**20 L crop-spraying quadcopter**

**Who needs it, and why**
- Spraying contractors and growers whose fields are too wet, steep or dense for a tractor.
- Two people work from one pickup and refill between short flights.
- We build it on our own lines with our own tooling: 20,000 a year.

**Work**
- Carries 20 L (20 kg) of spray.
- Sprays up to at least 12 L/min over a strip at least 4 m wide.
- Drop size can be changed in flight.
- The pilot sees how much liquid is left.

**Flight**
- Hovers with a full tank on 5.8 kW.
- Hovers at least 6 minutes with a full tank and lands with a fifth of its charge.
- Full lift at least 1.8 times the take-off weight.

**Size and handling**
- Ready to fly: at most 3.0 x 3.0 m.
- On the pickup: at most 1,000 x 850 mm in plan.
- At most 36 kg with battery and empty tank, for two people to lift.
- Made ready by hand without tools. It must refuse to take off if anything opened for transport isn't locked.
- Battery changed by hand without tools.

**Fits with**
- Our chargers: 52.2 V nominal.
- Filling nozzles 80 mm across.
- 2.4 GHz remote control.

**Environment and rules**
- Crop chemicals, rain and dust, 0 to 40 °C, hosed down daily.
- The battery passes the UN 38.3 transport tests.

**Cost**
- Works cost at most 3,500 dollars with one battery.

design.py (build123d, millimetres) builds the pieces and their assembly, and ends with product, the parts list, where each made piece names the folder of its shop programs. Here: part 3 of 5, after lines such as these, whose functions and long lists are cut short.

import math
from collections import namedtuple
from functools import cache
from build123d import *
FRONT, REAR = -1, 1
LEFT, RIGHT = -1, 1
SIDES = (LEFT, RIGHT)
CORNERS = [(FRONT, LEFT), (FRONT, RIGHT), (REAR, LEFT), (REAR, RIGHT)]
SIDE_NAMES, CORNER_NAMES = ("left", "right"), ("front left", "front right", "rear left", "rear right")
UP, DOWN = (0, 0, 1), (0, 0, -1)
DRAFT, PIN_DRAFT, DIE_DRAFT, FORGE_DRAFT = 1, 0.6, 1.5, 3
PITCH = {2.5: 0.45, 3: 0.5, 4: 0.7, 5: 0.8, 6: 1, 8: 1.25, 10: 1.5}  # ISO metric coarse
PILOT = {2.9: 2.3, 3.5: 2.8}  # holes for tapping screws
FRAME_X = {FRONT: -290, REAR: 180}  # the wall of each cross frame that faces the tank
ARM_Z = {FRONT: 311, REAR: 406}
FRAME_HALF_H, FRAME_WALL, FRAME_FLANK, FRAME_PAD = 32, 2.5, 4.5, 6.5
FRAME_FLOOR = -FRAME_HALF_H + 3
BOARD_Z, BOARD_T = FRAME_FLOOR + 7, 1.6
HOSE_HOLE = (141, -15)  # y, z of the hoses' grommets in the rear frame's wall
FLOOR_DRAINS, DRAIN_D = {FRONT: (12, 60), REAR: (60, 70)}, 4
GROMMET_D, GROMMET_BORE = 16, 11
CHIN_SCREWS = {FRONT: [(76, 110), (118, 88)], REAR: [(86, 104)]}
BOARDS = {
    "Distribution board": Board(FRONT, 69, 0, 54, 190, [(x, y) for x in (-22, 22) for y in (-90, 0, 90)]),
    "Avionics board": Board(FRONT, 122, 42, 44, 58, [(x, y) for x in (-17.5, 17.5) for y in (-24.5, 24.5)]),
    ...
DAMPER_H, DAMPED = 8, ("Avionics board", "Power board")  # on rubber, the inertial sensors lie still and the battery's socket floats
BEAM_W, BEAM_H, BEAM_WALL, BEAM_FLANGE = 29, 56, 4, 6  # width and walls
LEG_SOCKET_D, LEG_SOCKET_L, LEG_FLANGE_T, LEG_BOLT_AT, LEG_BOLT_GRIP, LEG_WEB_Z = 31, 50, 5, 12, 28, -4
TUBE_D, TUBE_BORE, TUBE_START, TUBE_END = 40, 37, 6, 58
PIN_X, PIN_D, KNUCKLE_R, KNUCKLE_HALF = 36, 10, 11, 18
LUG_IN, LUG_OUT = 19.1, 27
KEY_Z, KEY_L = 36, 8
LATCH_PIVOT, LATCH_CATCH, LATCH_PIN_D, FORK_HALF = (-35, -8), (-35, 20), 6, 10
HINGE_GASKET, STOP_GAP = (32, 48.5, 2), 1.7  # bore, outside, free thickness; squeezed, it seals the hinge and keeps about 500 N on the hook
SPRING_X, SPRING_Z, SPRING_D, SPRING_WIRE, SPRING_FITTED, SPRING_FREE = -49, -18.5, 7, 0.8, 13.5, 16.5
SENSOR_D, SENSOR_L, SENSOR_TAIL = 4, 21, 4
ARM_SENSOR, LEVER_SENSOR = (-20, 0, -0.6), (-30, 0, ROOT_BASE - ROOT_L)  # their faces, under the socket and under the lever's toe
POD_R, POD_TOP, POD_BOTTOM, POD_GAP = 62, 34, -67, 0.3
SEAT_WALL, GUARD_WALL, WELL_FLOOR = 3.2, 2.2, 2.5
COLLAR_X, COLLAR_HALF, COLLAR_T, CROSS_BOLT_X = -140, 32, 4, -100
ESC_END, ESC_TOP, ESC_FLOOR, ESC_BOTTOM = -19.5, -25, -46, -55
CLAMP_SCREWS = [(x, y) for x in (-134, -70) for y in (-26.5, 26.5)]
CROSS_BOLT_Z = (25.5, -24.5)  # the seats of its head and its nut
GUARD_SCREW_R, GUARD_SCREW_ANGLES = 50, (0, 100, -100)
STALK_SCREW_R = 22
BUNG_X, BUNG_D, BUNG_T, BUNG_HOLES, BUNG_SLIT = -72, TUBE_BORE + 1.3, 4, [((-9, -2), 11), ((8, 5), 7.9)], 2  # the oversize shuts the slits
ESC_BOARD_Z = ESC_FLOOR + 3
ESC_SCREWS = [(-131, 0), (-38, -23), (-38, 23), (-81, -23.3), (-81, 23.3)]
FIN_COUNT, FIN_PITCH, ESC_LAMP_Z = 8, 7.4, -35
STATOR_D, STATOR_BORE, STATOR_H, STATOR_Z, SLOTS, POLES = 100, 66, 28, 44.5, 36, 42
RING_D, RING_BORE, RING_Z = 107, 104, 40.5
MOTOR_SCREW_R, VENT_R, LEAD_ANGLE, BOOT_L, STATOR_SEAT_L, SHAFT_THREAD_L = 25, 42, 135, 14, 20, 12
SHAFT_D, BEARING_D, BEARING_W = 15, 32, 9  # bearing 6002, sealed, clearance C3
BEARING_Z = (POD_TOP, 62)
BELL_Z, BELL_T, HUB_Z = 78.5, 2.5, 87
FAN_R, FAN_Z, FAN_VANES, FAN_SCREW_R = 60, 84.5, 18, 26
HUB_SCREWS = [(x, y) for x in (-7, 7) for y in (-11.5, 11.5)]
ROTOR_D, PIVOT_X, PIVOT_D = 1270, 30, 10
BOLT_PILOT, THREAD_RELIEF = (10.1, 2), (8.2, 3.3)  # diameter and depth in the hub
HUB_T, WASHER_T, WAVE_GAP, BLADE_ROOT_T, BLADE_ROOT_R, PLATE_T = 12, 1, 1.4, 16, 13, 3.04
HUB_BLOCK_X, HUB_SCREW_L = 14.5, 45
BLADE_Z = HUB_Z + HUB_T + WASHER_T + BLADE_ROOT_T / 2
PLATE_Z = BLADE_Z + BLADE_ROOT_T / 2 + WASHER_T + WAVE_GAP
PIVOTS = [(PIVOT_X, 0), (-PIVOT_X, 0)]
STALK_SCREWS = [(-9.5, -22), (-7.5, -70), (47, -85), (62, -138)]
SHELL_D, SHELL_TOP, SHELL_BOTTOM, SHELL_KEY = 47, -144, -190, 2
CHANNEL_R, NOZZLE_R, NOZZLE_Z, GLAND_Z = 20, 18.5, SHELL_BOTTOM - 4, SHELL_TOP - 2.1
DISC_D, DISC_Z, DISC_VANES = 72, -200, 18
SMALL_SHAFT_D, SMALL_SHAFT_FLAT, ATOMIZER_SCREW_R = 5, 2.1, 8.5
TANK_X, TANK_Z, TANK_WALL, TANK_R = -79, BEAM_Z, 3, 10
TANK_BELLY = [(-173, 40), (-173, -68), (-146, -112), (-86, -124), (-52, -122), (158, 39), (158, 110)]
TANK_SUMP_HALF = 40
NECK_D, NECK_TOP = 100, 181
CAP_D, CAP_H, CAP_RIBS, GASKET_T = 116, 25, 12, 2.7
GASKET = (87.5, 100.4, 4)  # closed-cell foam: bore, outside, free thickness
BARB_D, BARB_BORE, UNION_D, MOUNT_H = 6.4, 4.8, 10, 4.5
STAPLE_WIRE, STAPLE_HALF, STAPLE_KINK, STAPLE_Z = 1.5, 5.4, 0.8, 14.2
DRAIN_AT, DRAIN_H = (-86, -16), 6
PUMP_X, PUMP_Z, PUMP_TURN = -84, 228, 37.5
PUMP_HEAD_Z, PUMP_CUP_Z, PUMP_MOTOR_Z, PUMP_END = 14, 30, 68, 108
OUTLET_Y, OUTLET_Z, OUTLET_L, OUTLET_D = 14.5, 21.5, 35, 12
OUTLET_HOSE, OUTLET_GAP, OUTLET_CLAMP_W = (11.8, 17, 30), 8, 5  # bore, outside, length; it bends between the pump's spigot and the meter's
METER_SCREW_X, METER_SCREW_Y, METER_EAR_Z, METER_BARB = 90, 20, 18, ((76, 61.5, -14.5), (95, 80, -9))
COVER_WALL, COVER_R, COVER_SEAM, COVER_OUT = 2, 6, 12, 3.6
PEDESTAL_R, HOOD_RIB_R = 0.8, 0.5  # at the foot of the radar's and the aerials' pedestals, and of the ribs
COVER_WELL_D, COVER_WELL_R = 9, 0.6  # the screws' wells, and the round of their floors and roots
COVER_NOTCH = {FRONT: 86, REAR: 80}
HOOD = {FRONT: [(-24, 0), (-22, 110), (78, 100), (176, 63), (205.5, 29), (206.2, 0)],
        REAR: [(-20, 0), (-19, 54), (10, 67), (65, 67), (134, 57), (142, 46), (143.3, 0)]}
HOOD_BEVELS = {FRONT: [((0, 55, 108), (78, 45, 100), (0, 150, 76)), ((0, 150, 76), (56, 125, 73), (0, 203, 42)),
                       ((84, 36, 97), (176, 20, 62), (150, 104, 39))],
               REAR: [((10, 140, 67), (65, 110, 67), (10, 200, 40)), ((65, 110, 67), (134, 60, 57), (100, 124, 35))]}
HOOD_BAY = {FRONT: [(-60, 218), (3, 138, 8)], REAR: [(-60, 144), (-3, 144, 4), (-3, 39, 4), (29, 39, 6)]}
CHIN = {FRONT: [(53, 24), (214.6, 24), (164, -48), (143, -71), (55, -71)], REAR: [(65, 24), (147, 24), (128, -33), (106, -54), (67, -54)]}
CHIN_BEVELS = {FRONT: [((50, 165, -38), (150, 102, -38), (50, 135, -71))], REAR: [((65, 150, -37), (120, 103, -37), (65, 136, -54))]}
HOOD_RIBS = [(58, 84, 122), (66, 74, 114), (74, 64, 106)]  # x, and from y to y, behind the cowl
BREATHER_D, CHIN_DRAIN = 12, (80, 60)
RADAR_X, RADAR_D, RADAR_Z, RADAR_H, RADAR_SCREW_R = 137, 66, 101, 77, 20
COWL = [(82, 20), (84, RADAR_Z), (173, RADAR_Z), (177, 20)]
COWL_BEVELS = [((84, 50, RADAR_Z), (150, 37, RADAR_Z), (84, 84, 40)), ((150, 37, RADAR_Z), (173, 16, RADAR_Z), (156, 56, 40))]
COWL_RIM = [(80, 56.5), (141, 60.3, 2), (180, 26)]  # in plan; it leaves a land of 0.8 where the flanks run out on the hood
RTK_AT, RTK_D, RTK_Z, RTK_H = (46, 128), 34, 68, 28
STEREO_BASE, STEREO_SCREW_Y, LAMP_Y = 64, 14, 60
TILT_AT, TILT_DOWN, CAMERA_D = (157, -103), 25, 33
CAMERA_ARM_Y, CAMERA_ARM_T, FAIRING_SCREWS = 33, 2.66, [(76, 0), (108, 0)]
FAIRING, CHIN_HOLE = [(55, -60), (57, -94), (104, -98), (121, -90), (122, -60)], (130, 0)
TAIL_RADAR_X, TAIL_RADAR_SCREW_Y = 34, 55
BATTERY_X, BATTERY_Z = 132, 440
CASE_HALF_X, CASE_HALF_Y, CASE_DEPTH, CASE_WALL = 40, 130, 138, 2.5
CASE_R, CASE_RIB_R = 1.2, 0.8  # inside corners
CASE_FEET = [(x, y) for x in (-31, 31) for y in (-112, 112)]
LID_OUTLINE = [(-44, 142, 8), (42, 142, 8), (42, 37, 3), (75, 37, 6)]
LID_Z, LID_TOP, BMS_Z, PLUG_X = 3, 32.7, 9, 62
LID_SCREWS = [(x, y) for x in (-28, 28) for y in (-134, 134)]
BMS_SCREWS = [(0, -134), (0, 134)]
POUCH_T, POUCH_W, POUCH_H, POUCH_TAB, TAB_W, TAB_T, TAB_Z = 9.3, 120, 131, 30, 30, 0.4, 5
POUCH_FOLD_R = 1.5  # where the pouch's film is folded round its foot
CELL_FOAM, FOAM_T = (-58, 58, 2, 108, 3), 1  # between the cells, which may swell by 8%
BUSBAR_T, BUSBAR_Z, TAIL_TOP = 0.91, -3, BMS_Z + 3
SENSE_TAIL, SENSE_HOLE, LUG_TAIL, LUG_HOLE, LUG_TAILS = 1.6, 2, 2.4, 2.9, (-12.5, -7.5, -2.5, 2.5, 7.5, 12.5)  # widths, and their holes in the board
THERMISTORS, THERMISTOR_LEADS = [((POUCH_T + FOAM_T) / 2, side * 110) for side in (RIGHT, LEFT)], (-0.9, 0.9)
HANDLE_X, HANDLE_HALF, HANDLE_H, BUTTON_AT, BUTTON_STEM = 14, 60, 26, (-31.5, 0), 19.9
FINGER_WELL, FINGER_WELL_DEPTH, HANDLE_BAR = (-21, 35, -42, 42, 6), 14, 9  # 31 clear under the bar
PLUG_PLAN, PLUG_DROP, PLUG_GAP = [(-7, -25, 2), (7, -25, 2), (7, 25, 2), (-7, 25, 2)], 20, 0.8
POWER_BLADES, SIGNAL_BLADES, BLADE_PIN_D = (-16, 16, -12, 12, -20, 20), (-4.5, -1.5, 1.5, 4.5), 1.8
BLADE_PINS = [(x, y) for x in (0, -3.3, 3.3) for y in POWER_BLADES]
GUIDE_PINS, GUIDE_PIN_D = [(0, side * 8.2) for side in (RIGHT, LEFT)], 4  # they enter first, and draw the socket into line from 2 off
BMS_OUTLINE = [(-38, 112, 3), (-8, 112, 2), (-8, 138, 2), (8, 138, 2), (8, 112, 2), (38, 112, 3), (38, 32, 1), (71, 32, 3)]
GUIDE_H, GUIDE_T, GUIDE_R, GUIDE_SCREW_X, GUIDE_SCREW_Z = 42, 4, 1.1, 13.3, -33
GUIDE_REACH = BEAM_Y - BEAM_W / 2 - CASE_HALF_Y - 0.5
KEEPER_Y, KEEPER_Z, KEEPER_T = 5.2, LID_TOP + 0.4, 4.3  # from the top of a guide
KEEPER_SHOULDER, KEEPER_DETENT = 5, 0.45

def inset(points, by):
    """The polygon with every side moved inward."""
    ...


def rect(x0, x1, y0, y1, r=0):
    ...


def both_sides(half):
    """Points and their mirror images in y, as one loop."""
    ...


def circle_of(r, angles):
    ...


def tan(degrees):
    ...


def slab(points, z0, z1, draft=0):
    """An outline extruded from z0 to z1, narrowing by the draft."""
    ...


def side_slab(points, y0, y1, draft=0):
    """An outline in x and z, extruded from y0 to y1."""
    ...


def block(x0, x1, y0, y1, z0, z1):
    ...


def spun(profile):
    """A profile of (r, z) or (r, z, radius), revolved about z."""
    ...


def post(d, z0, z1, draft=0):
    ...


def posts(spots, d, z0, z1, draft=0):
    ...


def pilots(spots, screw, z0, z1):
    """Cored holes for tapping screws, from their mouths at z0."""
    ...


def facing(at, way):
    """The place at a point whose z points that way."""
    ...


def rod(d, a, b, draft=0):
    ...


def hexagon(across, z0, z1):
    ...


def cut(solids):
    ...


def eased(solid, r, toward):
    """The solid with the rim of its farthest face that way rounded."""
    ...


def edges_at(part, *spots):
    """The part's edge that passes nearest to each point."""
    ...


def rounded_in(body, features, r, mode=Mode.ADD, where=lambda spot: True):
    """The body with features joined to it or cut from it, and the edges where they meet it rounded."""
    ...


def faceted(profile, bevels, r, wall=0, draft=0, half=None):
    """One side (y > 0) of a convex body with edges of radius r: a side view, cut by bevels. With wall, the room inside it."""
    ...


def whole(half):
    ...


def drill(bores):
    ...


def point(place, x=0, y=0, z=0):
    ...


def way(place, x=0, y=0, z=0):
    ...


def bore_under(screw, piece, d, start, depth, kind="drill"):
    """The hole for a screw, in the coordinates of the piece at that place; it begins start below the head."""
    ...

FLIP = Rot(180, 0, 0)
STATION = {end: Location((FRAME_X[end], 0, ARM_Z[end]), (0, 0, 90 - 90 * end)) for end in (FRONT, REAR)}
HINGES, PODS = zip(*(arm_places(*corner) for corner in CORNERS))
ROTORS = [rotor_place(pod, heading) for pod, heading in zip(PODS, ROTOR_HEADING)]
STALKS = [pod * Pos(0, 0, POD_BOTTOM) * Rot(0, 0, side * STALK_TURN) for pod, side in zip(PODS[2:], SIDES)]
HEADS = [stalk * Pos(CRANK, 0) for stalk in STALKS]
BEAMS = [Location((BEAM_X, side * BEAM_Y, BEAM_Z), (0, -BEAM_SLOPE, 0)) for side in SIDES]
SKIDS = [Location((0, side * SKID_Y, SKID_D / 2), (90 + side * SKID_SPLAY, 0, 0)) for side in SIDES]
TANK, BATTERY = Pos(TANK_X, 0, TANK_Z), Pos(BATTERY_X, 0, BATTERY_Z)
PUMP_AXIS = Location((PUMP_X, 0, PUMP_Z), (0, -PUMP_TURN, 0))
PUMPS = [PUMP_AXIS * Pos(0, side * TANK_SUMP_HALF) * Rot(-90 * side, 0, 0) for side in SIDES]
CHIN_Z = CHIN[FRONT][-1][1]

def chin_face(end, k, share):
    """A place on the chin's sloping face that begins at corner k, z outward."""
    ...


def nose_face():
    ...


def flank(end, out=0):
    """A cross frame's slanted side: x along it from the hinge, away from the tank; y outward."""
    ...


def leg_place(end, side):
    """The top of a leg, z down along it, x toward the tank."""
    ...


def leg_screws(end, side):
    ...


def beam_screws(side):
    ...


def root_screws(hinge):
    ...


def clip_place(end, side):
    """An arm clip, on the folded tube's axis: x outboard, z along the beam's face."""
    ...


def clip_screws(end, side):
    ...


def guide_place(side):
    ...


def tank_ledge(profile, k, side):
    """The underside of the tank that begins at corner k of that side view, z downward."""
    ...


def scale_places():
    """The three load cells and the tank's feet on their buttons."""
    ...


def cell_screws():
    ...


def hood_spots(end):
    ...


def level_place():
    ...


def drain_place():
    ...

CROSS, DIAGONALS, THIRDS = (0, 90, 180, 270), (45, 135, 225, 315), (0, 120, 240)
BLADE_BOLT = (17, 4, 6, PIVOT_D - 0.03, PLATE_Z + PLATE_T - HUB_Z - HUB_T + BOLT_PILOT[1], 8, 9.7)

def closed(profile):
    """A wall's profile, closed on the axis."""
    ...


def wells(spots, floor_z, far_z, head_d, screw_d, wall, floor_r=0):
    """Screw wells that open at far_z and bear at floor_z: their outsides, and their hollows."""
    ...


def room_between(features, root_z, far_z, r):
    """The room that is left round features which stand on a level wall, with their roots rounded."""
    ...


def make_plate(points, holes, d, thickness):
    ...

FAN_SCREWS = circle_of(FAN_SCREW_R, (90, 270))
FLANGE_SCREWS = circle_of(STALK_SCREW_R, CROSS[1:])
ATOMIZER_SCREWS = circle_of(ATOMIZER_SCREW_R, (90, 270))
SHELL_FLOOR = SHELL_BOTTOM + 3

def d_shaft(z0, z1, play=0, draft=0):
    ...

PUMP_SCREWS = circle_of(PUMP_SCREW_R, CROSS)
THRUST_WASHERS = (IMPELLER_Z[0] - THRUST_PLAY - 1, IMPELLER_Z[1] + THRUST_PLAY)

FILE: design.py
def make_ear_clamp():
    bore = OUTLET_HOSE[1] - 0.8
    with BuildPart() as clamp:
        add([post(bore + 1.2, 0, OUTLET_CLAMP_W), slab(rect(0, bore / 2 + 3.5, -3, 3, 1), 0, OUTLET_CLAMP_W)])
        Hole(bore / 2)
    return clamp.part


METER_POSTS = [PUMP_AXIS * Pos(METER_SCREW_X, side * METER_SCREW_Y, METER_EAR_Z) * Rot(0, 0, 90 - 90 * side) for side in SIDES]


def meter_post_face():
    return Plane(METER_POSTS[1].inverse() * tank_ledge(TANK_BELLY, 4, RIGHT).location)


def make_meter_post():
    with BuildPart() as boss:
        add(spun([(0, 0), (3.6, 0), (3.9, 13), (7.9, 13), (8, 17), (0, 17)]))
        split(bisect_by=meter_post_face())
        cut(pilots([(0, 0)], 3.5, 0, 12))
    return boss.part


LEVEL_LEAD = ((30, 0, 26), (43, 0, 14))


def make_level_sensor():
    """The probe squeezes its grommet by a fifth, and a bead holds it in."""
    r = GROMMET_BORE / 2 + 0.5
    with BuildPart() as sensor:
        add(spun(closed([(r, -45, 4), (r, -9), (r + 0.6, -5), (r, -TANK_WALL - 1.5), (r, 1.5), (9, 1.5), (9, 5), (4, 6), (4, 24)])))
        add([Pos(0, 0, 28) * Rot(0, 90, 0) * spun(closed([(10, -2, 8), (10, 40, 8)])), rod(7, *LEVEL_LEAD)])
    return sensor.part


def make_grommet(wall):
    with BuildPart() as grommet:
        add(spun([(GROMMET_BORE / 2, 1.5), (10, 1.5), (10, 0), (GROMMET_D / 2, 0), (GROMMET_D / 2, -wall), (9.5, -wall), (8, -wall - 1.5), (GROMMET_BORE / 2, -wall - 1.5)]))
    return grommet.part


def make_tie_mount():
    """The cable runs along x, the tie passes under the bridge."""
    with BuildPart() as mount:
        add([block(-6.5, 6.5, -6.5, 6.5, 0, 1.5), block(-4, 4, -2, 2, 1.5, MOUNT_H)])
        cut(block(-2.2, 2.2, -3, 3, 1.5, MOUNT_H - 1.2))
    return mount.part


# Covers and sensors

def cover_flank(end, lean):
    return [tuple(point(flank(end, COVER_OUT), x, -abs(z) * tan(DRAFT), COVER_SEAM + z)) for x, z in ((0, 0), (100, 0), (0, 100 * lean))]


def bay(end, grow=0):
    """The room that a hood leaves for the tank or the battery."""
    return slab(inset(both_sides(HOOD_BAY[end]), -grow), 0, 120, -DRAFT)


@cache
def hood_form(end, wall=0):
    wing = ((0, 203, 0), (100, 203, 0), (0, 201, 100))
    return whole(faceted(HOOD[end], [*HOOD_BEVELS[end], cover_flank(end, 1), wing], COVER_R, wall))


def hood_body(end, wall=0):
    return hood_form(end, wall).cut(bay(end, wall))


def pedestals(end, wall=0):
    spots, d, top = ([(RADAR_X, 0)], RADAR_D - 6, RADAR_Z - COVER_WALL) if end == FRONT else (both_sides([RTK_AT]), RTK_D, RTK_Z)
    return posts(spots, d - 2 * wall, top - wall, 38, -DIE_DRAFT)


RADAR_SCREWS = [(RADAR_X + x, y) for x, y in circle_of(RADAR_SCREW_R, THIRDS)]


def make_hood(end):
    walls, hollows = wells(hood_spots(end), FRAME_HALF_H, 120, COVER_WELL_D, 4.5, 2, COVER_WELL_R)
    room = rounded_in(hood_form(end, COVER_WALL), [bay(end, COVER_WALL)], COVER_WALL / 2, Mode.SUBTRACT)
    room = rounded_in(room, walls, COVER_WELL_R, Mode.SUBTRACT, lambda spot: spot.Z > FRAME_HALF_H + 0.1)
    with BuildPart() as hood:
        add(rounded_in(hood_body(end), pedestals(end), PEDESTAL_R))
        if end == FRONT:
            add([hood_body(end, -1.5) & slab(rect(x - 1.6, x + 1.6, side * y0, side * y1, 1), 65, 105, DRAFT) for x, y0, y1 in HOOD_RIBS for side in SIDES])
            fillet(hood.edges(Select.NEW), HOOD_RIB_R)
        cut(room.fuse(*(eased(hollow, COVER_WALL / 2, UP) for hollow in pedestals(end, COVER_WALL))))
        cut(side_slab([(-50, -5), (-50, FRAME_HALF_H), (COVER_NOTCH[end], FRAME_HALF_H), (COVER_NOTCH[end] + 3, COVER_SEAM), (250, COVER_SEAM), (250, -5)], -250, 250))
        cut(hollows)
        if end == FRONT:
            cut(posts(RADAR_SCREWS, 3.4, RADAR_Z - 6, RADAR_Z) + posts([(RADAR_X, 0)], 16, RADAR_Z - 6, RADAR_Z))
        else:
            cut(posts(both_sides([RTK_AT]), 10.3, RTK_Z - 3, RTK_Z))
    return hood.part


@cache
def chin_body(end, wall=0):
    return whole(faceted(CHIN[end], [*CHIN_BEVELS[end], cover_flank(end, -1)], COVER_R, wall))


@cache
def chin_moulding(end):
    walls, hollows = wells(both_sides(CHIN_SCREWS[end]), -FRAME_HALF_H, -80, COVER_WELL_D, 4.5, 1.6, COVER_WELL_R)
    camera_spots = FAIRING_SCREWS * (end == FRONT)
    with BuildPart() as chin:
        add(chin_body(end))
        cut(chin_body(end, COVER_WALL) & room_between(walls + posts(camera_spots, 7.5, CHIN_Z, CHIN_Z + 10, DRAFT), CHIN[end][-1][1] + COVER_WALL, 40, COVER_WELL_R))
        cut(side_slab([(0, 40), (0, -FRAME_HALF_H), (COVER_NOTCH[end], -FRAME_HALF_H), (COVER_NOTCH[end] + 3, COVER_SEAM - 0.3), (250, COVER_SEAM - 0.3), (250, 40)], -250, 250))
        cut(hollows + posts(camera_spots, PILOT[3.5], CHIN_Z, CHIN_Z + 10) + posts([CHIN_HOLE] * (end == FRONT), 14, CHIN_Z, CHIN_Z + 3))
        cut(posts(both_sides([CHIN_DRAIN]), DRAIN_D, CHIN[end][-1][1], CHIN[end][-1][1] + 3))
    return chin.part


NOSE_BORES = [bore_under(nose_face() * Pos(0, side * y), Location(), d, 0, COVER_WALL) for y, d in ((STEREO_BASE / 2, 14), (STEREO_SCREW_Y, 3.4), (LAMP_Y, 10.2)) for side in SIDES]

BREATHER = chin_face(REAR, 2, 0.4)
CHIN_BORES = {FRONT: NOSE_BORES, REAR: [bore_under(BREATHER, Location(), BREATHER_D - 4, 0, COVER_WALL)]}


def make_chin(end):
    with BuildPart() as chin:
        add(chin_moulding(end))
        drill(CHIN_BORES[end])
    return chin.part


def cowl_body(wall=0):
    return whole(faceted(COWL, COWL_BEVELS, 3, wall))


def make_radar_cowl():
    with BuildPart() as cowl:
        add(cowl_body())
        cut([cowl_body(COVER_WALL), hood_body(FRONT, -0.4)])
        add(slab(both_sides(COWL_RIM), 55, RADAR_Z + 1, DRAFT), mode=Mode.INTERSECT)
        cut(posts(RADAR_SCREWS, 3.4, RADAR_Z - 3, RADAR_Z) + posts([(RADAR_X, 0)], 16, RADAR_Z - 3, RADAR_Z))
    return cowl.part


def make_nose_radar():
    with BuildPart() as radar:
        add(spun(closed([(RADAR_D / 2, 0), (RADAR_D / 2, RADAR_H, 2.5)])))
        cut(posts(circle_of(RADAR_SCREW_R, THIRDS), 3, 0, 8))
    return radar.part


def make_tail_radar():
    with BuildPart() as radar:
        add(slab(rect(-18, 18, -45, 45, 6), 0, -84))
        fillet(radar.edges().group_by(Axis.Z)[0], 4)
        add(slab(rect(-8, 8, -TAIL_RADAR_SCREW_Y - 7, TAIL_RADAR_SCREW_Y + 7, 4), 0, -4))
        cut(posts(both_sides([(0, TAIL_RADAR_SCREW_Y)]), 4.5, 0, -4))
    return radar.part


def make_stud_unit(d, height, edge):
    """A round unit with an M10 x 1 stud for a panel."""
    with BuildPart() as unit:
        add(spun(closed([(5, -9), (5, 0), (d / 2, 0), (d / 2 - 0.5, height, edge)])))
    return unit.part


def make_stereo_camera():
    with BuildPart() as camera:
        add(slab(rect(-9, 9, -STEREO_BASE / 2 - 10, STEREO_BASE / 2 + 10, 4), -COVER_WALL, -COVER_WALL - 15))
        add([Pos(0, side * STEREO_BASE / 2) * spun([(0, -3), (6.8, -3), (6.8, 2), (5.5, 2), (5, 1), (0, 1.6)]) for side in SIDES])
        cut(posts(both_sides([(0, STEREO_SCREW_Y)]), 3, 0, -9))
    return camera.part


ARM_FOOT = (68, 116, -8)
ARM_CHEEK = [(ARM_FOOT[1], -80, 2), (TILT_AT[0] + 17, TILT_AT[1] + 7, 11), (TILT_AT[0] + 8, TILT_AT[1] - 16, 11), (ARM_FOOT[0], -86, 3)]
SERVO_SCREWS = circle_of(7, (0, 180))


def make_camera_arm():
    t, (x0, x1, edge) = CAMERA_ARM_T, ARM_FOOT
    knee = CHIN_Z - 2 * t - 0.1
    with BuildPart() as arm:
        add(Plane.YZ * slab([(edge, CHIN_Z), (CAMERA_ARM_Y + t, CHIN_Z, 2 * t), (CAMERA_ARM_Y + t, knee), (CAMERA_ARM_Y, knee), (CAMERA_ARM_Y, CHIN_Z - t, t), (edge, CHIN_Z - t)], x0, x1))
        add(side_slab([(x0, knee), (x1, knee), *ARM_CHEEK], CAMERA_ARM_Y, CAMERA_ARM_Y + t))
        cut(posts(FAIRING_SCREWS, 4, CHIN_Z, CHIN_Z - t) + [rod(3.3, (TILT_AT[0] + x, 0, TILT_AT[1]), (TILT_AT[0] + x, 50, TILT_AT[1])) for x, _ in SERVO_SCREWS])
    return arm.part


def fairing_body(wall=0):
    return whole(faceted(FAIRING, [((0, 29, -60), (100, 29, -60), (0, 25, -96))], 5, wall))


def make_camera_fairing():
    walls, hollows = wells(FAIRING_SCREWS, CHIN_Z - CAMERA_ARM_T, -110, 8, 3.9, 1.8)
    with BuildPart() as fairing:
        add(fairing_body())
        cut([fairing_body(COVER_WALL).cut(*walls), *hollows])
        split(bisect_by=Plane.XY.offset(CHIN_Z - CAMERA_ARM_T), keep=Keep.BOTTOM)
    return fairing.part


def make_pilot_camera():
    with BuildPart() as camera:
        add(spun(closed([(CAMERA_D / 2, -17, 7), (CAMERA_D / 2, 15, 3)])))
        add(Rot(0, 90, 0) * spun([(0, 0), (10, 0), (10, 20), (8, 20), (7, 18), (0, 19)]))
        cut([d_shaft(5, 15, 0.05), rod(3, (SMALL_SHAFT_FLAT, 0, 12), (CAMERA_D, 0, 12))])
    return camera.part


def make_tilt_servo():
    with BuildPart() as servo:
        add(spun(closed([(12, 19.3, 1), (12, CAMERA_ARM_Y, 1)])))
        cut([post(SMALL_SHAFT_D + 0.04, 19, 30), *posts(SERVO_SCREWS, 3, CAMERA_ARM_Y, CAMERA_ARM_Y - 7.5)])
    return servo.part


def make_tilt_shaft():
    with BuildPart() as shaft:
        add([d_shaft(5.5, 15), post(20, 15, 19), post(SMALL_SHAFT_D, 19, 30)])
    return shaft.part


# Battery

def case_feet(wall=0):
    return [slab(inset(rect(x - 6, x + 6, y - 12, y + 12, 4), wall), wall - CASE_DEPTH + 0.3, wall - CASE_DEPTH - 12, 2) for x, y in CASE_FEET]


def case_scoops(wall=0):
    """The recess in each end, between the corner blocks."""
    plans = [inset(rect(-24, 24, side * (CASE_HALF_Y - 5), side * (CASE_HALF_Y + 20), 2), -wall) for side in SIDES]
    return [eased(slab(plan, -CASE_DEPTH - 1, 22 + wall - CASE_DEPTH, DRAFT), CASE_R + wall, UP) for plan in plans]


def make_battery_case():
    plan = rect(-CASE_HALF_X, CASE_HALF_X, -CASE_HALF_Y, CASE_HALF_Y, 7)
    tub = slab(plan, 0, -CASE_DEPTH, 0.7).cut(*case_scoops())
    room = rounded_in(slab(inset(plan, CASE_WALL), LID_Z, CASE_WALL - CASE_DEPTH, 0.7), case_scoops(CASE_WALL), 1.5, Mode.SUBTRACT, lambda spot: spot.Z > CASE_WALL + 1 - CASE_DEPTH)
    with BuildPart() as case:
        add([slab(both_sides(LID_OUTLINE), LID_Z, 0, DRAFT), rounded_in(tub, case_feet(), CASE_R)])
        fillet(edges_at(case, (-CASE_HALF_X, 0, 0)), CASE_R)
        add([slab(rect(x - 1.5, x + 1.5, -CASE_HALF_Y - 7, CASE_HALF_Y + 7), 1, -GUIDE_H - 2, 0.6) for x in (-8, 8)])
        fillet(case.edges(Select.NEW), CASE_RIB_R)
        add(posts(BMS_SCREWS, 6.6, LID_Z, BMS_Z, DRAFT))
        cut([eased(room, CASE_R, DOWN), *(eased(hollow, 0.8, DOWN) for hollow in case_feet(CASE_WALL))])
        cut(posts(LID_SCREWS, 3.9, 0, LID_Z) + posts(BMS_SCREWS, PILOT[2.9], 1.2, BMS_Z) + [slab(inset(PLUG_PLAN, -0.2), 0, LID_Z).moved(Pos(PLUG_X, 0))])
    return case.part


def lid_form(wall=0):
    return eased(slab(inset(both_sides(LID_OUTLINE), wall), LID_Z, LID_TOP - wall, 2), 3.5 - wall, UP)


def finger_well(wall=0):
    return eased(slab(inset(rect(*FINGER_WELL), -wall), LID_TOP, LID_TOP - FINGER_WELL_DEPTH - wall, 5), 3 + wall, DOWN)


def lid_body(wall=0):
    return lid_form(wall).cut(finger_well(wall))


HANDLE_FEET = both_sides([(0, HANDLE_HALF - 8)])
HANDLE_SCREWS = [(HANDLE_X, y) for _, y in HANDLE_FEET]


def make_battery_lid():
    bosses = posts(LID_SCREWS, 7, LID_Z - 1, LID_TOP, -0.5) + posts(both_sides([(PLUG_X, 28)]), 4, BMS_Z + BOARD_T + 0.1, LID_TOP, -0.5)
    with BuildPart() as lid:
        add(lid_body())
        cut(lid_form(CASE_WALL) & room_between([finger_well(CASE_WALL), *bosses], LID_TOP - CASE_WALL, 0, CASE_RIB_R))
        cut(pilots(LID_SCREWS, 3.5, LID_Z, LID_TOP - CASE_WALL) + posts(HANDLE_SCREWS, 3.9, LID_TOP - 3, LID_TOP) + posts([BUTTON_AT], 12, LID_TOP - 3, LID_TOP))
    return lid.part


def handle_pilots():
    return pilots(HANDLE_FEET, 3.5, 0, HANDLE_H - HANDLE_BAR)


def make_battery_handle():
    """The bar is cored from its sides; the fingers bear on its closed, rounded underside."""
    under, span = HANDLE_H - HANDLE_BAR, HANDLE_HALF - 16
    bow = [(-HANDLE_HALF, -1), (-span, -1), (2 - span, under, 5), (span - 2, under, 5), (span, -1), (HANDLE_HALF, -1), (HANDLE_HALF - 2, HANDLE_H, 8), (2 - HANDLE_HALF, HANDLE_H, 8)]
    half = [(span + 1, under + 2.9, 7), (span + 2.5, 3, 1), (HANDLE_HALF - 3.2, 3, 1), (HANDLE_HALF - 4.7, HANDLE_H - 2.9, 5)]
    pocket = half + [(-y, z, r) for y, z, r in half[::-1]]
    with BuildPart() as handle:
        add(Plane.YZ * slab(bow, 0, 10, DRAFT))
        fillet(handle.edges().group_by(Axis.X)[-1], 2)
        cut((Plane.YZ * slab(pocket, 10, 1.5, DRAFT)).cut(*posts(HANDLE_FEET, 6.6, 0, under + 1.5)))
        mirror(about=Plane.YZ)
        split(bisect_by=Plane.XY)
        cut(handle_pilots())
    return handle.part


def make_power_button():
    """z = 0 is the top of the lid; the stem reaches the switch on the board."""
    with BuildPart() as button:
        add(spun([(0, 2), (7.5, 1.5, 1), (7.5, 0), (6, 0), (6, -CASE_WALL), (6.6, -CASE_WALL), (5.8, -4), (4.6, -4), (4.4, 0.4), (2.4, 0.4), (2, -BUTTON_STEM), (0, -BUTTON_STEM)]))
    return button.part


def make_pouch_cell():
    """z = 0 is the cell's foot; the minus tab stands at +y."""
    with BuildPart() as cell:
        add(eased(slab(rect(-POUCH_T / 2, POUCH_T / 2, -POUCH_W / 2, POUCH_W / 2, 2), 0, POUCH_H), POUCH_FOLD_R, DOWN))
        add([block(-TAB_T / 2, TAB_T / 2, y - TAB_W / 2, y + TAB_W / 2, POUCH_H, TAB_Z + CASE_DEPTH - CASE_WALL) for y in (-POUCH_TAB, POUCH_TAB)])
    return cell.part


POUCH_PITCH = POUCH_T + FOAM_T
POUCHES = [Pos(side * (3 - k) * POUCH_PITCH, side * (POUCH_W / 2 + 0.5), CASE_WALL - CASE_DEPTH) * Rot(0, 0, 180 * k) for side in (RIGHT, LEFT) for k in range(7)]
TABS = [Vector(*tuple(point(pouch, y=y))[:2]) for pouch in POUCHES for y in (POUCH_TAB, -POUCH_TAB)]  # in the order of the circuit
LINKS = {k: Pos((a + b) / 2) * Rot(0, 0, 180 * (k % 2)) for k, (a, b) in enumerate(zip(TABS[1::2], TABS[2::2]), 1) if k != 7}  # the fuse is the seventh
LUGS = [Pos(TABS[k]) * Rot(0, 0, 180 * (TABS[k].X < 0)) * Pos(TAB_T / 2, 0) for k in (0, 13, 14, 27)]
LINK_HALF = (POUCH_PITCH - TAB_T) / 2
SENSE_SPOTS = {k: tuple(point(link, LINK_HALF - BUSBAR_T / 2, (TAB_W - SENSE_TAIL) / 2))[:2] for k, link in LINKS.items()}
LUG_SPOTS = [[tuple(point(lug, BUSBAR_T / 2, y))[:2] for y in LUG_TAILS] for lug in LUGS]
THERMISTOR_SPOTS = [[(x, y + lead) for lead in THERMISTOR_LEADS] for x, y in THERMISTORS]
LUG_OUTLINE = [(TAB_W / 2, BMS_Z, 0.5), (TAB_W / 2, BUSBAR_Z, 1), (-TAB_W / 2, BUSBAR_Z, 1), (-TAB_W / 2, BMS_Z, 0.5),
               *((y + side * LUG_TAIL / 2, z, 0.5 * (z > BMS_Z)) for y in LUG_TAILS for side in SIDES for z in (BMS_Z, TAIL_TOP)[::-side])]


def make_cell_link():
    """A copper channel between two tabs, welded to them from above before the board goes on. Its tail takes the cell's voltage to the board."""
    t, w = BUSBAR_T, LINK_HALF
    section = [(-w, TAB_Z), (-w, BUSBAR_Z, 2 * t), (w, BUSBAR_Z, 2 * t), (w, TAB_Z), (w - t, TAB_Z), (w - t, BUSBAR_Z + t, t), (t - w, BUSBAR_Z + t, t), (t - w, TAB_Z)]
    with BuildPart() as link:
        add([side_slab(section, -TAB_W / 2, TAB_W / 2), block(w - t, w, TAB_W / 2 - SENSE_TAIL, TAB_W / 2, TAB_Z, TAIL_TOP)])
    return link.part


def make_pack_lug():
    """Welded to the last tab of a stack; its six tails are soldered into the board from above."""
    with BuildPart() as lug:
        add(Plane.YZ * slab(LUG_OUTLINE, 0, BUSBAR_T))
    return lug.part


def make_pack_fuse():
    """Its copper tags, 8 x 2, are welded to the tabs of the seventh and the eighth cell."""
    reach = TABS[13].Y + TAB_W / 2
    with BuildPart() as fuse:
        add([block(0, 2, -reach, reach, BUSBAR_Z, TAB_Z), slab(rect(-3.5, 5.5, -12, 12, 1), BUSBAR_Z, TAB_Z + 2)])
    return fuse.part


def make_thermistor():
    """A film that hangs from the board between two cells."""
    with BuildPart() as film:
        add([block(-0.25, 0.25, -1.9, 1.9, -26, BMS_Z), *(block(-0.1, 0.1, y - 0.25, y + 0.25, BMS_Z, TAIL_TOP) for y in THERMISTOR_LEADS)])
    return film.part


def make_battery_board():
    with BuildPart() as board:
        add(make_blade_board(both_sides(BMS_OUTLINE), BMS_SCREWS, PLUG_X))
        for spots, d in ((SENSE_SPOTS.values(), SENSE_HOLE), (sum(LUG_SPOTS, []), LUG_HOLE), (sum(THERMISTOR_SPOTS, []), 0.8)):
            with Locations(*spots):
                Hole(d / 2)
    return board.part


SOCKET_H = BATTERY_Z - PLUG_DROP - PLUG_GAP - (ARM_Z[REAR] + BOARD_Z + DAMPER_H + BOARD_T)


def plug_blades(z0, z1, play=0):
    return [block(-x - play, x + play, y - 0.6 - play, y + 0.6 + play, z0, z1) for x, ys in ((4, POWER_BLADES), (1.5, SIGNAL_BLADES)) for y in ys]


def make_blade_board(edge, screws, x):
    """A board that carries one half of the battery's connector."""
    with BuildPart() as board:
        add(make_plate(edge, screws, 3.2, BOARD_T))
        with Locations((x, 0)), Locations(*BLADE_PINS):
            Hole(BLADE_PIN_D / 2)
    return board.part


def make_battery_plug():
    r = GUIDE_PIN_D / 2 + 0.05
    with BuildPart() as plug:
        add(slab(PLUG_PLAN, -PLUG_DROP, BMS_Z))
        cut(plug_blades(-PLUG_DROP, 13 - PLUG_DROP, 0.2))
        cut([Pos(x, y, -PLUG_DROP) * spun(closed([(r + 0.7, 0), (r, 1.2), (r, 20)])) for x, y in GUIDE_PINS])
    return plug.part


def make_battery_socket():
    with BuildPart() as socket:
        add([slab(PLUG_PLAN, 0, SOCKET_H), *plug_blades(SOCKET_H, SOCKET_H + 12)])
        chamfer(socket.edges().group_by(Axis.Z)[-1], 0.4)
        add([Pos(x, y, SOCKET_H) * spun(closed([(GUIDE_PIN_D / 2, 0), (GUIDE_PIN_D / 2, 15), (0.6, 19)])) for x, y in GUIDE_PINS])
    return socket.part


BOOT_X, BOOT_Z, BOOT_WALL, SPOUT_D = BATTERY_X + PLUG_X - FRAME_X[REAR], 4, 1.2, 7  # in the rear frame's coordinates
SPOUT_Z = BOOT_Z + SPOUT_D / 2


def boot_well(wall=0):
    return Pos(BOOT_X, 0) * slab(inset(PLUG_PLAN, wall - 3), BOOT_Z + wall, FRAME_HALF_H + 0.2, -DRAFT)


def make_socket_boot():
    """Shuts the tail hood's notch round the battery's socket; what falls into it runs out through the frame's wall."""
    x, y, _ = HOOD_BAY[REAR][-1]
    with BuildPart() as boot:
        add([boot_well(), slab(rect(FRAME_WALL - 0.1, x + 4, -y - 4, y + 4, 2), FRAME_HALF_H + 0.2, FRAME_HALF_H + 0.2 - BOOT_WALL), rod(SPOUT_D, (-2, 0, SPOUT_Z), (6, 0, SPOUT_Z))])
        cut([boot_well(BOOT_WALL), Pos(BOOT_X, 0) * slab(inset(PLUG_PLAN, 0.5), 0, SPOUT_Z), rod(SPOUT_D - 2.6, (-2, 0, SPOUT_Z), (6, 0, SPOUT_Z))])
    return boot.part


PILLAR_ROOM = rect(-3, 3, 0, KEEPER_Z - 11, 1.5)


def detent_ridge(play=0):
    """The ridge under a keeper, along x."""
    return Plane.YZ * slab([(-1 - play, 0), (-0.5 - play, -KEEPER_DETENT - play), (0.5 + play, -KEEPER_DETENT - play), (1 + play, 0)], -KEEPER_Y - play, KEEPER_Y + play)


def make_battery_guide():
    """y runs from the side beam toward the battery, whose ribs slide down the tongue. The pillar carries a keeper."""
    reach = GUIDE_REACH
    with BuildPart() as guide:
        add(side_slab(rect(-21, 21, -GUIDE_H, 0, 3), 0, reach - 7.5, 0.5))
        cut([eased(side_slab(rect(side * 8.2, side * 18.4, 2.6 - GUIDE_H, -3.2, 1.5), reach, GUIDE_T, 0.5), GUIDE_R, (0, -1, 0)) for side in SIDES])
        add(side_slab(rect(-6.2, 6.2, 0.6 - GUIDE_H, -0.6, 3), reach - 8, reach, DRAFT))
        cut(eased(side_slab(rect(-4, 4, 3 - GUIDE_H, -3.2, 1.5), 0, reach - 2.5, 0.5), GUIDE_R, (0, 1, 0)))
        add(side_slab(rect(-5.5, 5.5, -1, KEEPER_Z), 0, 2 * KEEPER_Y) & side_slab(rect(-5.5, 5.5, -2, KEEPER_Z + 1), 0, 2 * KEEPER_Y, DRAFT))
        cut(eased(side_slab(PILLAR_ROOM, 0, 2 * KEEPER_Y - 2.5, DRAFT), GUIDE_R, (0, 1, 0)))
        cut([Pos(0, KEEPER_Y) * post(5, KEEPER_Z, KEEPER_Z - 9), Pos(0, KEEPER_Y, KEEPER_Z) * Rot(0, 0, 90) * detent_ridge(0.05)])
        cut([rod(4.5, (side * GUIDE_SCREW_X, 0, GUIDE_SCREW_Z), (side * GUIDE_SCREW_X, GUIDE_T, GUIDE_SCREW_Z)) for side in SIDES])
    return guide.part


def make_battery_keeper():
    """A turn button over each end of the battery's lid. Its ridge clicks into the pillar's groove, shut and open."""
    with BuildPart() as keeper:
        add([slab([(-22, -5, 4), (5.2, -8, 4.5), (5.2, 8, 4.5), (-22, 5, 4)], 0, KEEPER_T, 2), slab(rect(-20, -7, -1.2, 1.2, 1), KEEPER_T, 7.5, 2), detent_ridge()])
        Hole(2.9)
    return keeper.part


def make_keeper_screw():
    """Slotted shoulder screw DIN 923 M4 x 5; z = 0 is its shoulder."""
    with BuildPart() as screw:
        add(spun(closed([(2, -6), (2, 0), (2.75, 0), (2.75, 5), (4.25, 5), (4.25, 7.4, 0.8)])))
        cut(block(-5, 5, -0.6, 0.6, 6.1, 8))
    return screw.part


# Standard parts

SOCKET_HEADS = {3: (5.5, 2.5), 4: (7, 3), 5: (8.5, 4), 6: (10, 5)}  # ISO 4762: head, key
BUTTON_HEADS = {3: (5.7, 2), 4: (7.6, 2.5), 5: (9.5, 3), 6: (10.5, 4)}  # ISO 7380


@cache
def make_screw(standard, d, length):
    with BuildPart() as screw:
        if standard == "TAPPING":
            add(spun(closed([(d / 2, -length), (d / 2, 0), (0.95 * d, 0), (0.95 * d, 0.6 * d), (0.7 * d, 0.83 * d)])))
            cut([block(-0.45 * d, 0.45 * d, -0.1 * d, 0.1 * d, 0.4 * d, d), block(-0.1 * d, 0.1 * d, -0.45 * d, 0.45 * d, 0.4 * d, d)])
        else:
            shank = [(d / 2, -length), (d / 2, 0)]
            head, key = {"ISO4762": SOCKET_HEADS[d], "ISO7380": BUTTON_HEADS[d], "ISO4026": (d, d / 2)}[standard]
            crown = {"ISO4762": [(head / 2, 0), (head / 2, d)], "ISO7380": [(head / 2, 0), (head / 2, 0.15 * d), (0.28 * head, 0.55 * d)], "ISO4026": []}[standard]
            add(spun(closed(shank + crown)))
            cut(hexagon(key, {"ISO4762": 0.45 * d, "ISO7380": 0.2 * d, "ISO4026": -d / 2}[standard], d))
    return screw.part


def make_nut(d, across, height, collar=0):
    with BuildPart() as nut:
        add(hexagon(across, 0, height))
        add(spun(closed([(across / 2, 0), (0.6 * across, 0.08 * across), (0.6 * across, height - 0.08 * across), (across / 2, height)])), mode=Mode.INTERSECT)
        if collar:
            add(spun(closed([(0.47 * across, height), (0.47 * across, collar)])))
        cut(post(d, 0, 20))
    return nut.part


def make_o_ring(bore, cord):
    with BuildPart() as seal:
        Torus((bore + cord) / 2, cord / 2)
    return seal.part


def make_turned(profile):
    with BuildPart() as unit:
        add(spun(profile))
    return unit.part


# Parts list: what each piece is, and where its copies stand
# Every metric screw that has no lock nut is coated with thread locker (DIN 267-27)
# Every board is varnished against spray and its sockets are greased; the speed controllers are potted as well
# The arm clips are TPU of 74 Shore D, and the foam is EPDM

BLACK, CHARCOAL, GREY, LIGHT = "#17191a plastic", "#333435 plastic", "#77797a plastic", "#c9cbcd plastic"
BLACK_METAL, ANODISED, STAINLESS = "#16191a paint", "black anodised", "stainless steel"
NYLON, DIE_ALLOY, WROUGHT = "PA6-GF30", "aluminium A380", "aluminium 6061-T6"
MOTOR_SET = "frameless outrunner motor 100 x 28, 36N42P, 59 rpm/V, 52 V 4600 W"
DISC_MOTOR = "sealed brushless motor with driver 28 x 36, 52 V 130 W, 0.1 N m at 10000 rpm, 16000 rpm unloaded"
PUMP_MOTOR = "sealed brushless motor with driver 42 x 40, 52 V 90 W, 12000 rpm"
COUPLING = "coaxial magnetic coupling 34 x 18.4 x 10, 6 poles, 0.18 N m"
DOWEL = "hardened stainless dowel pin 6 m6 x 20 (ISO 8734 C1)"
TILT_MOTOR = "gimbal servo motor with encoder 24 x 18, 12 V 2 W"


def made(material, finish, places, **more):
    return {"material": material, "finish": finish, "places": places, **more}


def bought(what, places, finish=STAINLESS, **more):
    return {"bought": what, "finish": finish, "places": places, **({"material": "stainless steel 304"} if finish == STAINLESS else {}), **more}


def on(groups, spots=((0, 0),), z=0, turn=Location()):
    return [group * Pos(x, y, z) * turn for group in groups for x, y in spots]


def thread(d, z0, z1, spots=((0, 0),), male=False, pitch=None):
    return [{"male": male, "d": d, "pitch": pitch or PITCH[d], "from": [x, y, z0], "to": [x, y, z1]} for x, y in spots]


def board_place(name):
    board = BOARDS[name]
    return STATION[board.end] * Pos(board.x, board.y, BOARD_Z + DAMPER_H * (name in DAMPED))


NOSE, TAIL = STATION[FRONT], STATION[REAR]
PINS = [hinge * facing((PIN_X, 0, 0), (0, math.copysign(1, way(hinge, y=1).Z), 0)) for hinge in HINGES]
LEG_BOLTS = [leg_place(*corner) * facing((0, 0, LEG_BOLT_AT), (0, corner[0] * corner[1], 0)) for corner in CORNERS]
BLADES = [rotor * Rot(0, 0, a) * Pos(PIVOT_X, 0, BLADE_Z) for rotor in ROTORS for a in (0, 180)]
CELLS, FEET = scale_places()
CAP = TANK * Pos(0, 0, NECK_TOP + GASKET_T)
OUTLETS = [pump * Plane((OUTLET_L + OUTLET_GAP / 2, side * OUTLET_Y, OUTLET_Z), (0, 0, 1), (1, 0, 0)).location for pump, side in zip(PUMPS, SIDES)]
FOAMS = [BATTERY * Pos(a.position + (b.position - a.position) / 2) * Plane.YZ.offset(-FOAM_T / 2).location for k, (a, b) in enumerate(zip(POUCHES, POUCHES[1:]), 1) if k in LINKS]
KEEPERS = [guide_place(side) * Pos(0, KEEPER_Y, KEEPER_Z) * Rot(0, 0, -90) for side in SIDES]
LAMPS, RTKS = on([NOSE * nose_face()], both_sides([(0, -LAMP_Y)])), on([TAIL], both_sides([RTK_AT])[::-1], RTK_Z)
WALL_GROMMETS = [TAIL * facing((FRAME_WALL + (FRAME_HALF_H - HOSE_HOLE[1]) * tan(DIE_DRAFT), side * HOSE_HOLE[0], HOSE_HOLE[1]), (1, 0, tan(DIE_DRAFT))) for side in SIDES]

# Where the harnesses are tied
MOUNTS = {"front trunk": NOSE * Pos(22, -82, FRAME_FLOOR) * Rot(0, 0, 90), "front bus": NOSE * Pos(22, 100, FRAME_FLOOR) * Rot(0, 0, 90)}
for side, name, beam in zip(SIDES, SIDE_NAMES, BEAMS):
    MOUNTS |= {f"front {name} arm": NOSE * Pos(58, -side * 116, FRAME_FLOOR) * Rot(0, 0, -side * 125),
               f"rear {name} arm": TAIL * Pos(36, side * 114, FRAME_FLOOR) * Rot(0, 0, side * 102),
               f"rear {name} leads": TAIL * Pos(70, side * 103, FRAME_FLOOR),
               f"{name} leads": beam * Pos(180, 0, -BEAM_H / 2) * FLIP,
               f"{name} pump": Location((0, side * (TANK_SUMP_HALF + PUMP_END), 292), (0, -PUMP_TURN, 0)) * Rot(90 * side, 0, 0),
               f"{name} hose": beam * Pos(180, -side * BEAM_W / 2, -13) * Rot(90 * side, 0, 0)}

PIECES = {
    "Front frame": made(DIE_ALLOY, BLACK_METAL, [NOSE]),
    "Rear frame": made(DIE_ALLOY, BLACK_METAL, [TAIL]),
    "Left beam": made(WROUGHT, ANODISED, BEAMS[:1]),
    "Right beam": made(WROUGHT, ANODISED, BEAMS[1:]),
    "Beam screw": bought("ISO7380 M6x12", beam_screws(LEFT) + beam_screws(RIGHT)),
    "Front left leg socket": made(DIE_ALLOY, BLACK_METAL, [leg_place(FRONT, LEFT)]),
    "Front right leg socket": made(DIE_ALLOY, BLACK_METAL, [leg_place(FRONT, RIGHT)]),
    "Rear left leg socket": made(DIE_ALLOY, BLACK_METAL, [leg_place(REAR, LEFT)]),
    "Rear right leg socket": made(DIE_ALLOY, BLACK_METAL, [leg_place(REAR, RIGHT)]),
    "Skid": made(WROUGHT, BLACK_METAL, SKIDS),
    "Leg screw": bought("ISO4762 M6x16", [s for corner in CORNERS for s in leg_screws(*corner)]),
    "Leg bolt": bought("ISO7380 M5x35", on(LEG_BOLTS, z=LEG_BOLT_GRIP / 2)),
    "Leg nut": bought("ISO7040 M5", on(LEG_BOLTS, z=-LEG_BOLT_GRIP / 2, turn=FLIP)),
    "Front arm clip": made("TPU", BLACK, [clip_place(FRONT, side) for side in SIDES]),
    "Rear arm clip": made("TPU", BLACK, [clip_place(REAR, side) for side in SIDES]),
    "Clip screw": bought("ISO7380 M4x10", [s for corner in CORNERS for s in clip_screws(*corner)]),
    "Hinge root": made(WROUGHT, ANODISED, HINGES),
    "Root screw": bought("ISO4762 M5x12", [s for hinge in HINGES for s in root_screws(hinge)]),
    "Hinge gasket": made("rubber EPDM", "black rubber", on(HINGES, z=-STOP_GAP)),
    "Hinge bush": bought("stainless-backed PTFE flange bush 10 x 12 x 12, 250 MPa", [pin * turn * Pos(0, 0, KNUCKLE_HALF) for pin in PINS for turn in (Location(), FLIP)], GREY, material="stainless steel 316", grams=4),
    "Hinge pin": made("stainless steel 420", STAINLESS, on(PINS, z=LUG_OUT)),
    "Pin washer": bought("ISO7089 M8", on(PINS, z=-LUG_OUT, turn=FLIP)),
    "Pin nut": bought("ISO7040 M8", on(PINS, z=-LUG_OUT - 1.6, turn=FLIP)),
    "Latch lever": made("stainless steel 420", BLACK_METAL, HINGES),
    "Latch pin": bought(DOWEL, on(HINGES, [(LATCH_PIVOT[0], FORK_HALF)], LATCH_PIVOT[1], Rot(90, 0, 0)), material="stainless steel 420", grams=4.3),
    "Catch pin": bought(DOWEL, on(HINGES, [(LATCH_CATCH[0], FORK_HALF)], LATCH_CATCH[1], Rot(90, 0, 0)), material="stainless steel 420", grams=4.3),
    "Latch spring": made("stainless steel 304", STAINLESS, on(HINGES, [(SPRING_X, 0)], SPRING_Z)),
    "Lock sensor": bought("all-metal inductive proximity switch 4 x 21, range 1 mm, 5 V 10 mA, with lead",
                          [hinge * Pos(face) * Pos(0, 0, -SENSOR_L) for hinge in HINGES for face in (ARM_SENSOR, LEVER_SENSOR)], grams=2),
    "Arm socket": made(DIE_ALLOY, BLACK_METAL, HINGES),
    "Key screw": bought("ISO4026 M5x8", on(HINGES, [(0, TUBE_BORE / 2 + KEY_L)], KEY_Z, Rot(-90, 0, 0))),
    "Front left tube": bought("roll-wrapped carbon fibre tube 40 x 37 x 537", HINGES[:1], CHARCOAL, material="carbon fibre", grams=150),
    "Front right tube": bought("roll-wrapped carbon fibre tube 40 x 37 x 537, other hand", HINGES[1:2], CHARCOAL, material="carbon fibre", grams=150),
    "Rear left tube": bought("roll-wrapped carbon fibre tube 40 x 37 x 603", HINGES[2:3], CHARCOAL, material="carbon fibre", grams=170),
    "Rear right tube": bought("roll-wrapped carbon fibre tube 40 x 37 x 603, other hand", HINGES[3:], CHARCOAL, material="carbon fibre", grams=170),
    "Front bung": made("rubber EPDM", "black rubber", [pod * Plane.YZ.offset(BUNG_X).location for pod in PODS[:2]]),
    "Rear bung": made("rubber EPDM", "black rubber", [pod * Plane.YZ.offset(BUNG_X).location for pod in PODS[2:]]),
    "Motor seat": made(NYLON, CHARCOAL, PODS),
    "Clamp tray": made(NYLON, CHARCOAL, PODS),
    "Clamp screw": bought("ISO4762 M4x40", on(PODS, CLAMP_SCREWS, POD_GAP + COLLAR_T + 0.5)),
    "Clamp washer": bought("small washer ISO 7092 M4", on(PODS, CLAMP_SCREWS, POD_GAP + COLLAR_T), grams=0.15),
    "Clamp sleeve": bought("compression limiter for M4, 5.7 x 29", on(PODS, CLAMP_SCREWS, ESC_TOP), grams=2.5),
    "Cross bolt": bought("ISO7380 M5x60", on(PODS, [(CROSS_BOLT_X, 0)], CROSS_BOLT_Z[0])),
    "Cross washer": bought("ISO7089 M5", on(PODS, [(CROSS_BOLT_X, 0)], CROSS_BOLT_Z[1], FLIP)),
    "Cross nut": bought("ISO7040 M5", on(PODS, [(CROSS_BOLT_X, 0)], CROSS_BOLT_Z[1] - 1, FLIP)),
    "Controller case": made(DIE_ALLOY, "#333435 paint", PODS),
    "Thermal pad": made("silicone", "#6f8fb5 rubber", on(PODS, z=ESC_FLOOR)),
    "Controller board": made("FR4", "green", on(PODS, z=ESC_BOARD_Z)),
    "Controller screw": bought("ISO7380 M3x6", on(PODS, ESC_SCREWS, ESC_BOARD_Z + BOARD_T)),
    "Controller potting": bought("clear two-part silicone potting compound", PODS, "clear", material="silicone", grams=40),
    "Status lens": bought("light pipe 6 mm", on(PODS, [(COLLAR_X + 0.6, 0)], ESC_LAMP_Z, Rot(0, -90, 0)), "#4fd6b8 plastic", material="PC", grams=0.3),
    "Motor guard": made("PA6", CHARCOAL, PODS),
    "Guard screw": bought("TAPPING 3.5x13", on(PODS, circle_of(GUARD_SCREW_R, GUARD_SCREW_ANGLES), -WELL_FLOOR, FLIP)),
    "Motor base": made(DIE_ALLOY, BLACK_METAL, PODS),
    "Motor screw": bought("ISO4762 M5x14", on(PODS, circle_of(MOTOR_SCREW_R, DIAGONALS), POD_TOP - SEAT_WALL - 1, FLIP)),
    "Motor washer": bought("ISO7089 M5", on(PODS, circle_of(MOTOR_SCREW_R, DIAGONALS), POD_TOP - SEAT_WALL, FLIP)),
    "Motor sleeve": bought("compression limiter for M5, 8 x 3.2", on(PODS, circle_of(MOTOR_SCREW_R, DIAGONALS), POD_TOP, FLIP), grams=0.7),

    "Stator": bought(MOTOR_SET, on(PODS, z=STATOR_Z), "copper", material="electrical steel M270-35A", grams=820),
    "Magnet ring": bought(MOTOR_SET, on(ROTORS, z=RING_Z), BLACK_METAL, material="steel", grams=235),
    "Bearing outer": bought("BEARING 6002", [pod * Pos(0, 0, z) for pod in PODS for z in BEARING_Z]),
    "Bearing inner": bought("BEARING 6002", [rotor * Pos(0, 0, z) for rotor in ROTORS for z in BEARING_Z]),
    "Bearing spacer": made(WROUGHT, "aluminium", on(PODS, z=BEARING_Z[0] + BEARING_W)),
    "Shaft spacer": made(WROUGHT, "aluminium", on(ROTORS, z=BEARING_Z[0] + BEARING_W)),
    "Motor bell": made(DIE_ALLOY, BLACK_METAL, ROTORS),
    "Motor shaft": made("stainless steel 303", STAINLESS, ROTORS),
    "Shaft washer": bought("large washer ISO 7093 M6", on(ROTORS, z=POD_TOP, turn=FLIP), grams=3),
    "Shaft screw": bought("ISO7380 M6x12", on(ROTORS, z=POD_TOP - 1.6, turn=FLIP)),
    "Motor fan": made(NYLON, CHARCOAL, ROTORS),
    "Fan screw": bought("ISO7380 M3x8", on(ROTORS, FAN_SCREWS, FAN_Z + 2)),
    "Blade hub": made("aluminium 7075-T6", ANODISED, ROTORS, threads=thread(8, HUB_Z, HUB_Z + HUB_T - THREAD_RELIEF[1], PIVOTS)),
    "Clamp plate": made("aluminium 5052-H32", ANODISED, on(ROTORS, z=PLATE_Z)),
    "Hub screw": bought(f"ISO4762 M4x{HUB_SCREW_L}", on(ROTORS, HUB_SCREWS, PLATE_Z + PLATE_T)),
    "Clockwise blade": made(NYLON, BLACK, BLADES[:2] + BLADES[6:]),
    "Anticlockwise blade": made(NYLON, BLACK, BLADES[2:6]),
    "Blade bush": bought("plain bronze bush 10 x 14 x 16", on(BLADES, z=-BLADE_ROOT_T / 2), "phosphor bronze", material="phosphor bronze", grams=10.5),
    "Blade washer": bought("PTFE washer 10.2 x 28 x 1", [b * Pos(0, 0, z) for b in BLADES for z in (-BLADE_ROOT_T / 2 - WASHER_T, BLADE_ROOT_T / 2)], BLACK, material="PTFE", grams=1.2),
    "Blade spring": bought("curved spring washer 10.5 x 18 (DIN 137 form A), 0.8 thick, free height 2", on(BLADES, z=BLADE_ROOT_T / 2 + WASHER_T), grams=1),
    "Blade bolt": made("stainless steel 304", STAINLESS, on(BLADES, z=PLATE_Z + PLATE_T - BLADE_Z), threads=thread(8, -BLADE_BOLT[4], -BLADE_BOLT[4] - BLADE_BOLT[6], male=True)),
    "Aerial": bought("flange-mount rod aerial 2.4 GHz", on(PODS[:2], z=POD_BOTTOM), BLACK, material="ABS", grams=18),
    "Aerial screw": bought("TAPPING 2.9x9.5", on(PODS[:2], circle_of(STALK_SCREW_R, DIAGONALS[::2]), POD_BOTTOM - 3, FLIP)),
    "Stalk cover": made(NYLON, BLACK, STALKS),
    "Stalk body": made(NYLON, BLACK, STALKS),
    "Stalk screw": bought("TAPPING 2.9x9.5", [stalk * facing((x, WELL_FLOOR, z), (0, 1, 0)) for stalk in STALKS for x, z in STALK_SCREWS]),
    "Stalk flange screw": bought("TAPPING 2.9x13", [stalk * Pos(x, y, abs(y) * tan(PIN_DRAFT) - 3) * FLIP for stalk in STALKS for x, y in FLANGE_SCREWS]),
    "Spray valve": bought("solenoid valve 12 V 4 W, normally closed, bore 4.8, 4 bar, FKM seals", STALKS, BLACK, material="PP", grams=70),
    "Valve seal": bought("ORING 6.2x1", on(HEADS, [(-CHANNEL_R, 0)], GLAND_Z + 0.7), "black rubber", material="rubber FKM"),
    "Atomizer shell": made(DIE_ALLOY, BLACK_METAL, HEADS),
    "Atomizer motor": bought(DISC_MOTOR, on(HEADS, z=SHELL_FLOOR), grams=100, threads=thread(3, 0, 6, ATOMIZER_SCREWS)),
    "Atomizer shaft": bought(DISC_MOTOR, on(HEADS, z=SHELL_FLOOR), grams=8, threads=thread(4, -16.7, -25.5, male=True)),
    "Shaft seal": bought("FKM lip seal 5 x 10 x 3", on(HEADS, z=SHELL_BOTTOM), "black rubber", material="rubber FKM", grams=0.4),
    "Atomizer screw": bought("ISO7380 M3x8", on(HEADS, ATOMIZER_SCREWS, SHELL_BOTTOM, FLIP)),
    "Spray disc": made("acetal (POM)", BLACK, on(HEADS, z=DISC_Z)),
    "Disc cover": made("acetal (POM)", BLACK, on(HEADS, z=DISC_Z + 3)),
    "Disc nut": bought("ISO10511 M4", on(HEADS, z=DISC_Z - 6, turn=FLIP)),
    "Front load cell": bought("load cell 50 kg with stand-off", CELLS[:1], BLACK_METAL, material=WROUGHT, grams=85),
    "Rear load cell": bought("load cell 50 kg", CELLS[1:], BLACK_METAL, material=WROUGHT, grams=62),
    "Front cell screw": bought("ISO7380 M5x40", cell_screws()[:2]),
    "Rear cell screw": bought("ISO7380 M5x25", cell_screws()[2:]),
    "Tank": made("HDPE", "#f1ede6 plastic", [TANK]),
    "Tank foot": made("HDPE", BLACK, FEET),
    "Foot clip": bought("stainless U spring clip, wire 1.5, 11 x 30", [foot * Pos(0, 0, STAPLE_Z) * Rot(0, 0, 180 * (foot.position.Y > 0)) for foot in FEET], grams=1, flexible=True),
    "Drain boss": made("HDPE", BLACK, [drain_place()]),
    "Drain seal": bought("ORING 10x2", on([drain_place()], z=DRAIN_H - 0.75), "black rubber", material="rubber FKM"),
    "Drain plug": bought("fluted thumb plug M10", on([drain_place()], z=DRAIN_H), BLACK, material="PP", grams=1.7, threads=thread(10, -1.5, -DRAIN_H - TANK_WALL, male=True)),
    "Filler cap": made("PP", CHARCOAL, [CAP]),
    "Cap gasket": made("foam", "black rubber", [CAP * Pos(0, 0, -GASKET[2])]),
    "Cap vent": bought("snap-in umbrella air valve 12 mm, 30 L/min at 20 mbar", [CAP], GREY, material="PP", grams=1.5),
    "Sensor grommet": bought("FKM grommet 11 x 16 x 3", [level_place()], "black rubber", material="rubber FKM", grams=1.3),
    "Level sensor": bought("capacitive level probe 5 V 10 mA, open-collector output, push-in", [level_place()], BLACK, material="PP", grams=28),
    "Pump flange": made("HDPE", BLACK, PUMPS),
    "Pump insert": bought("INSERT M3x6", on(PUMPS, PUMP_SCREWS, PUMP_HEAD_Z), "brass"),
    "Strainer": made("PP", GREY, PUMPS),
    "Inlet seal": bought("ORING 21.5x2", on(PUMPS, z=PUMP_HEAD_Z - 1.5), "black rubber", material="rubber FKM"),
    "Left pump head": made("PP-GF30", BLACK, PUMPS[:1]),
    "Right pump head": made("PP-GF30", BLACK, PUMPS[1:]),
    "Cup seal": bought("ORING 38.3x2", on(PUMPS, z=PUMP_CUP_Z - 1.5), "black rubber", material="rubber FKM"),
    "Pump cup": made("PP-GF30", BLACK, PUMPS),
    "Pump spindle": bought("ground alumina shaft 3 x 32", PUMPS, "white plastic", material="ceramic", grams=0.9),
    "Thrust washer": bought("alumina thrust washer 3.1 x 6.4 x 1", [pump * Pos(0, 0, z) for pump in PUMPS for z in THRUST_WASHERS], "white plastic", material="ceramic", grams=0.1),
    "Impeller": made("PPS-GF40", GREY, PUMPS),
    "Impeller bush": bought("carbon-graphite bush 3 x 6 x 22", PUMPS, CHARCOAL, material="graphite", grams=0.9),
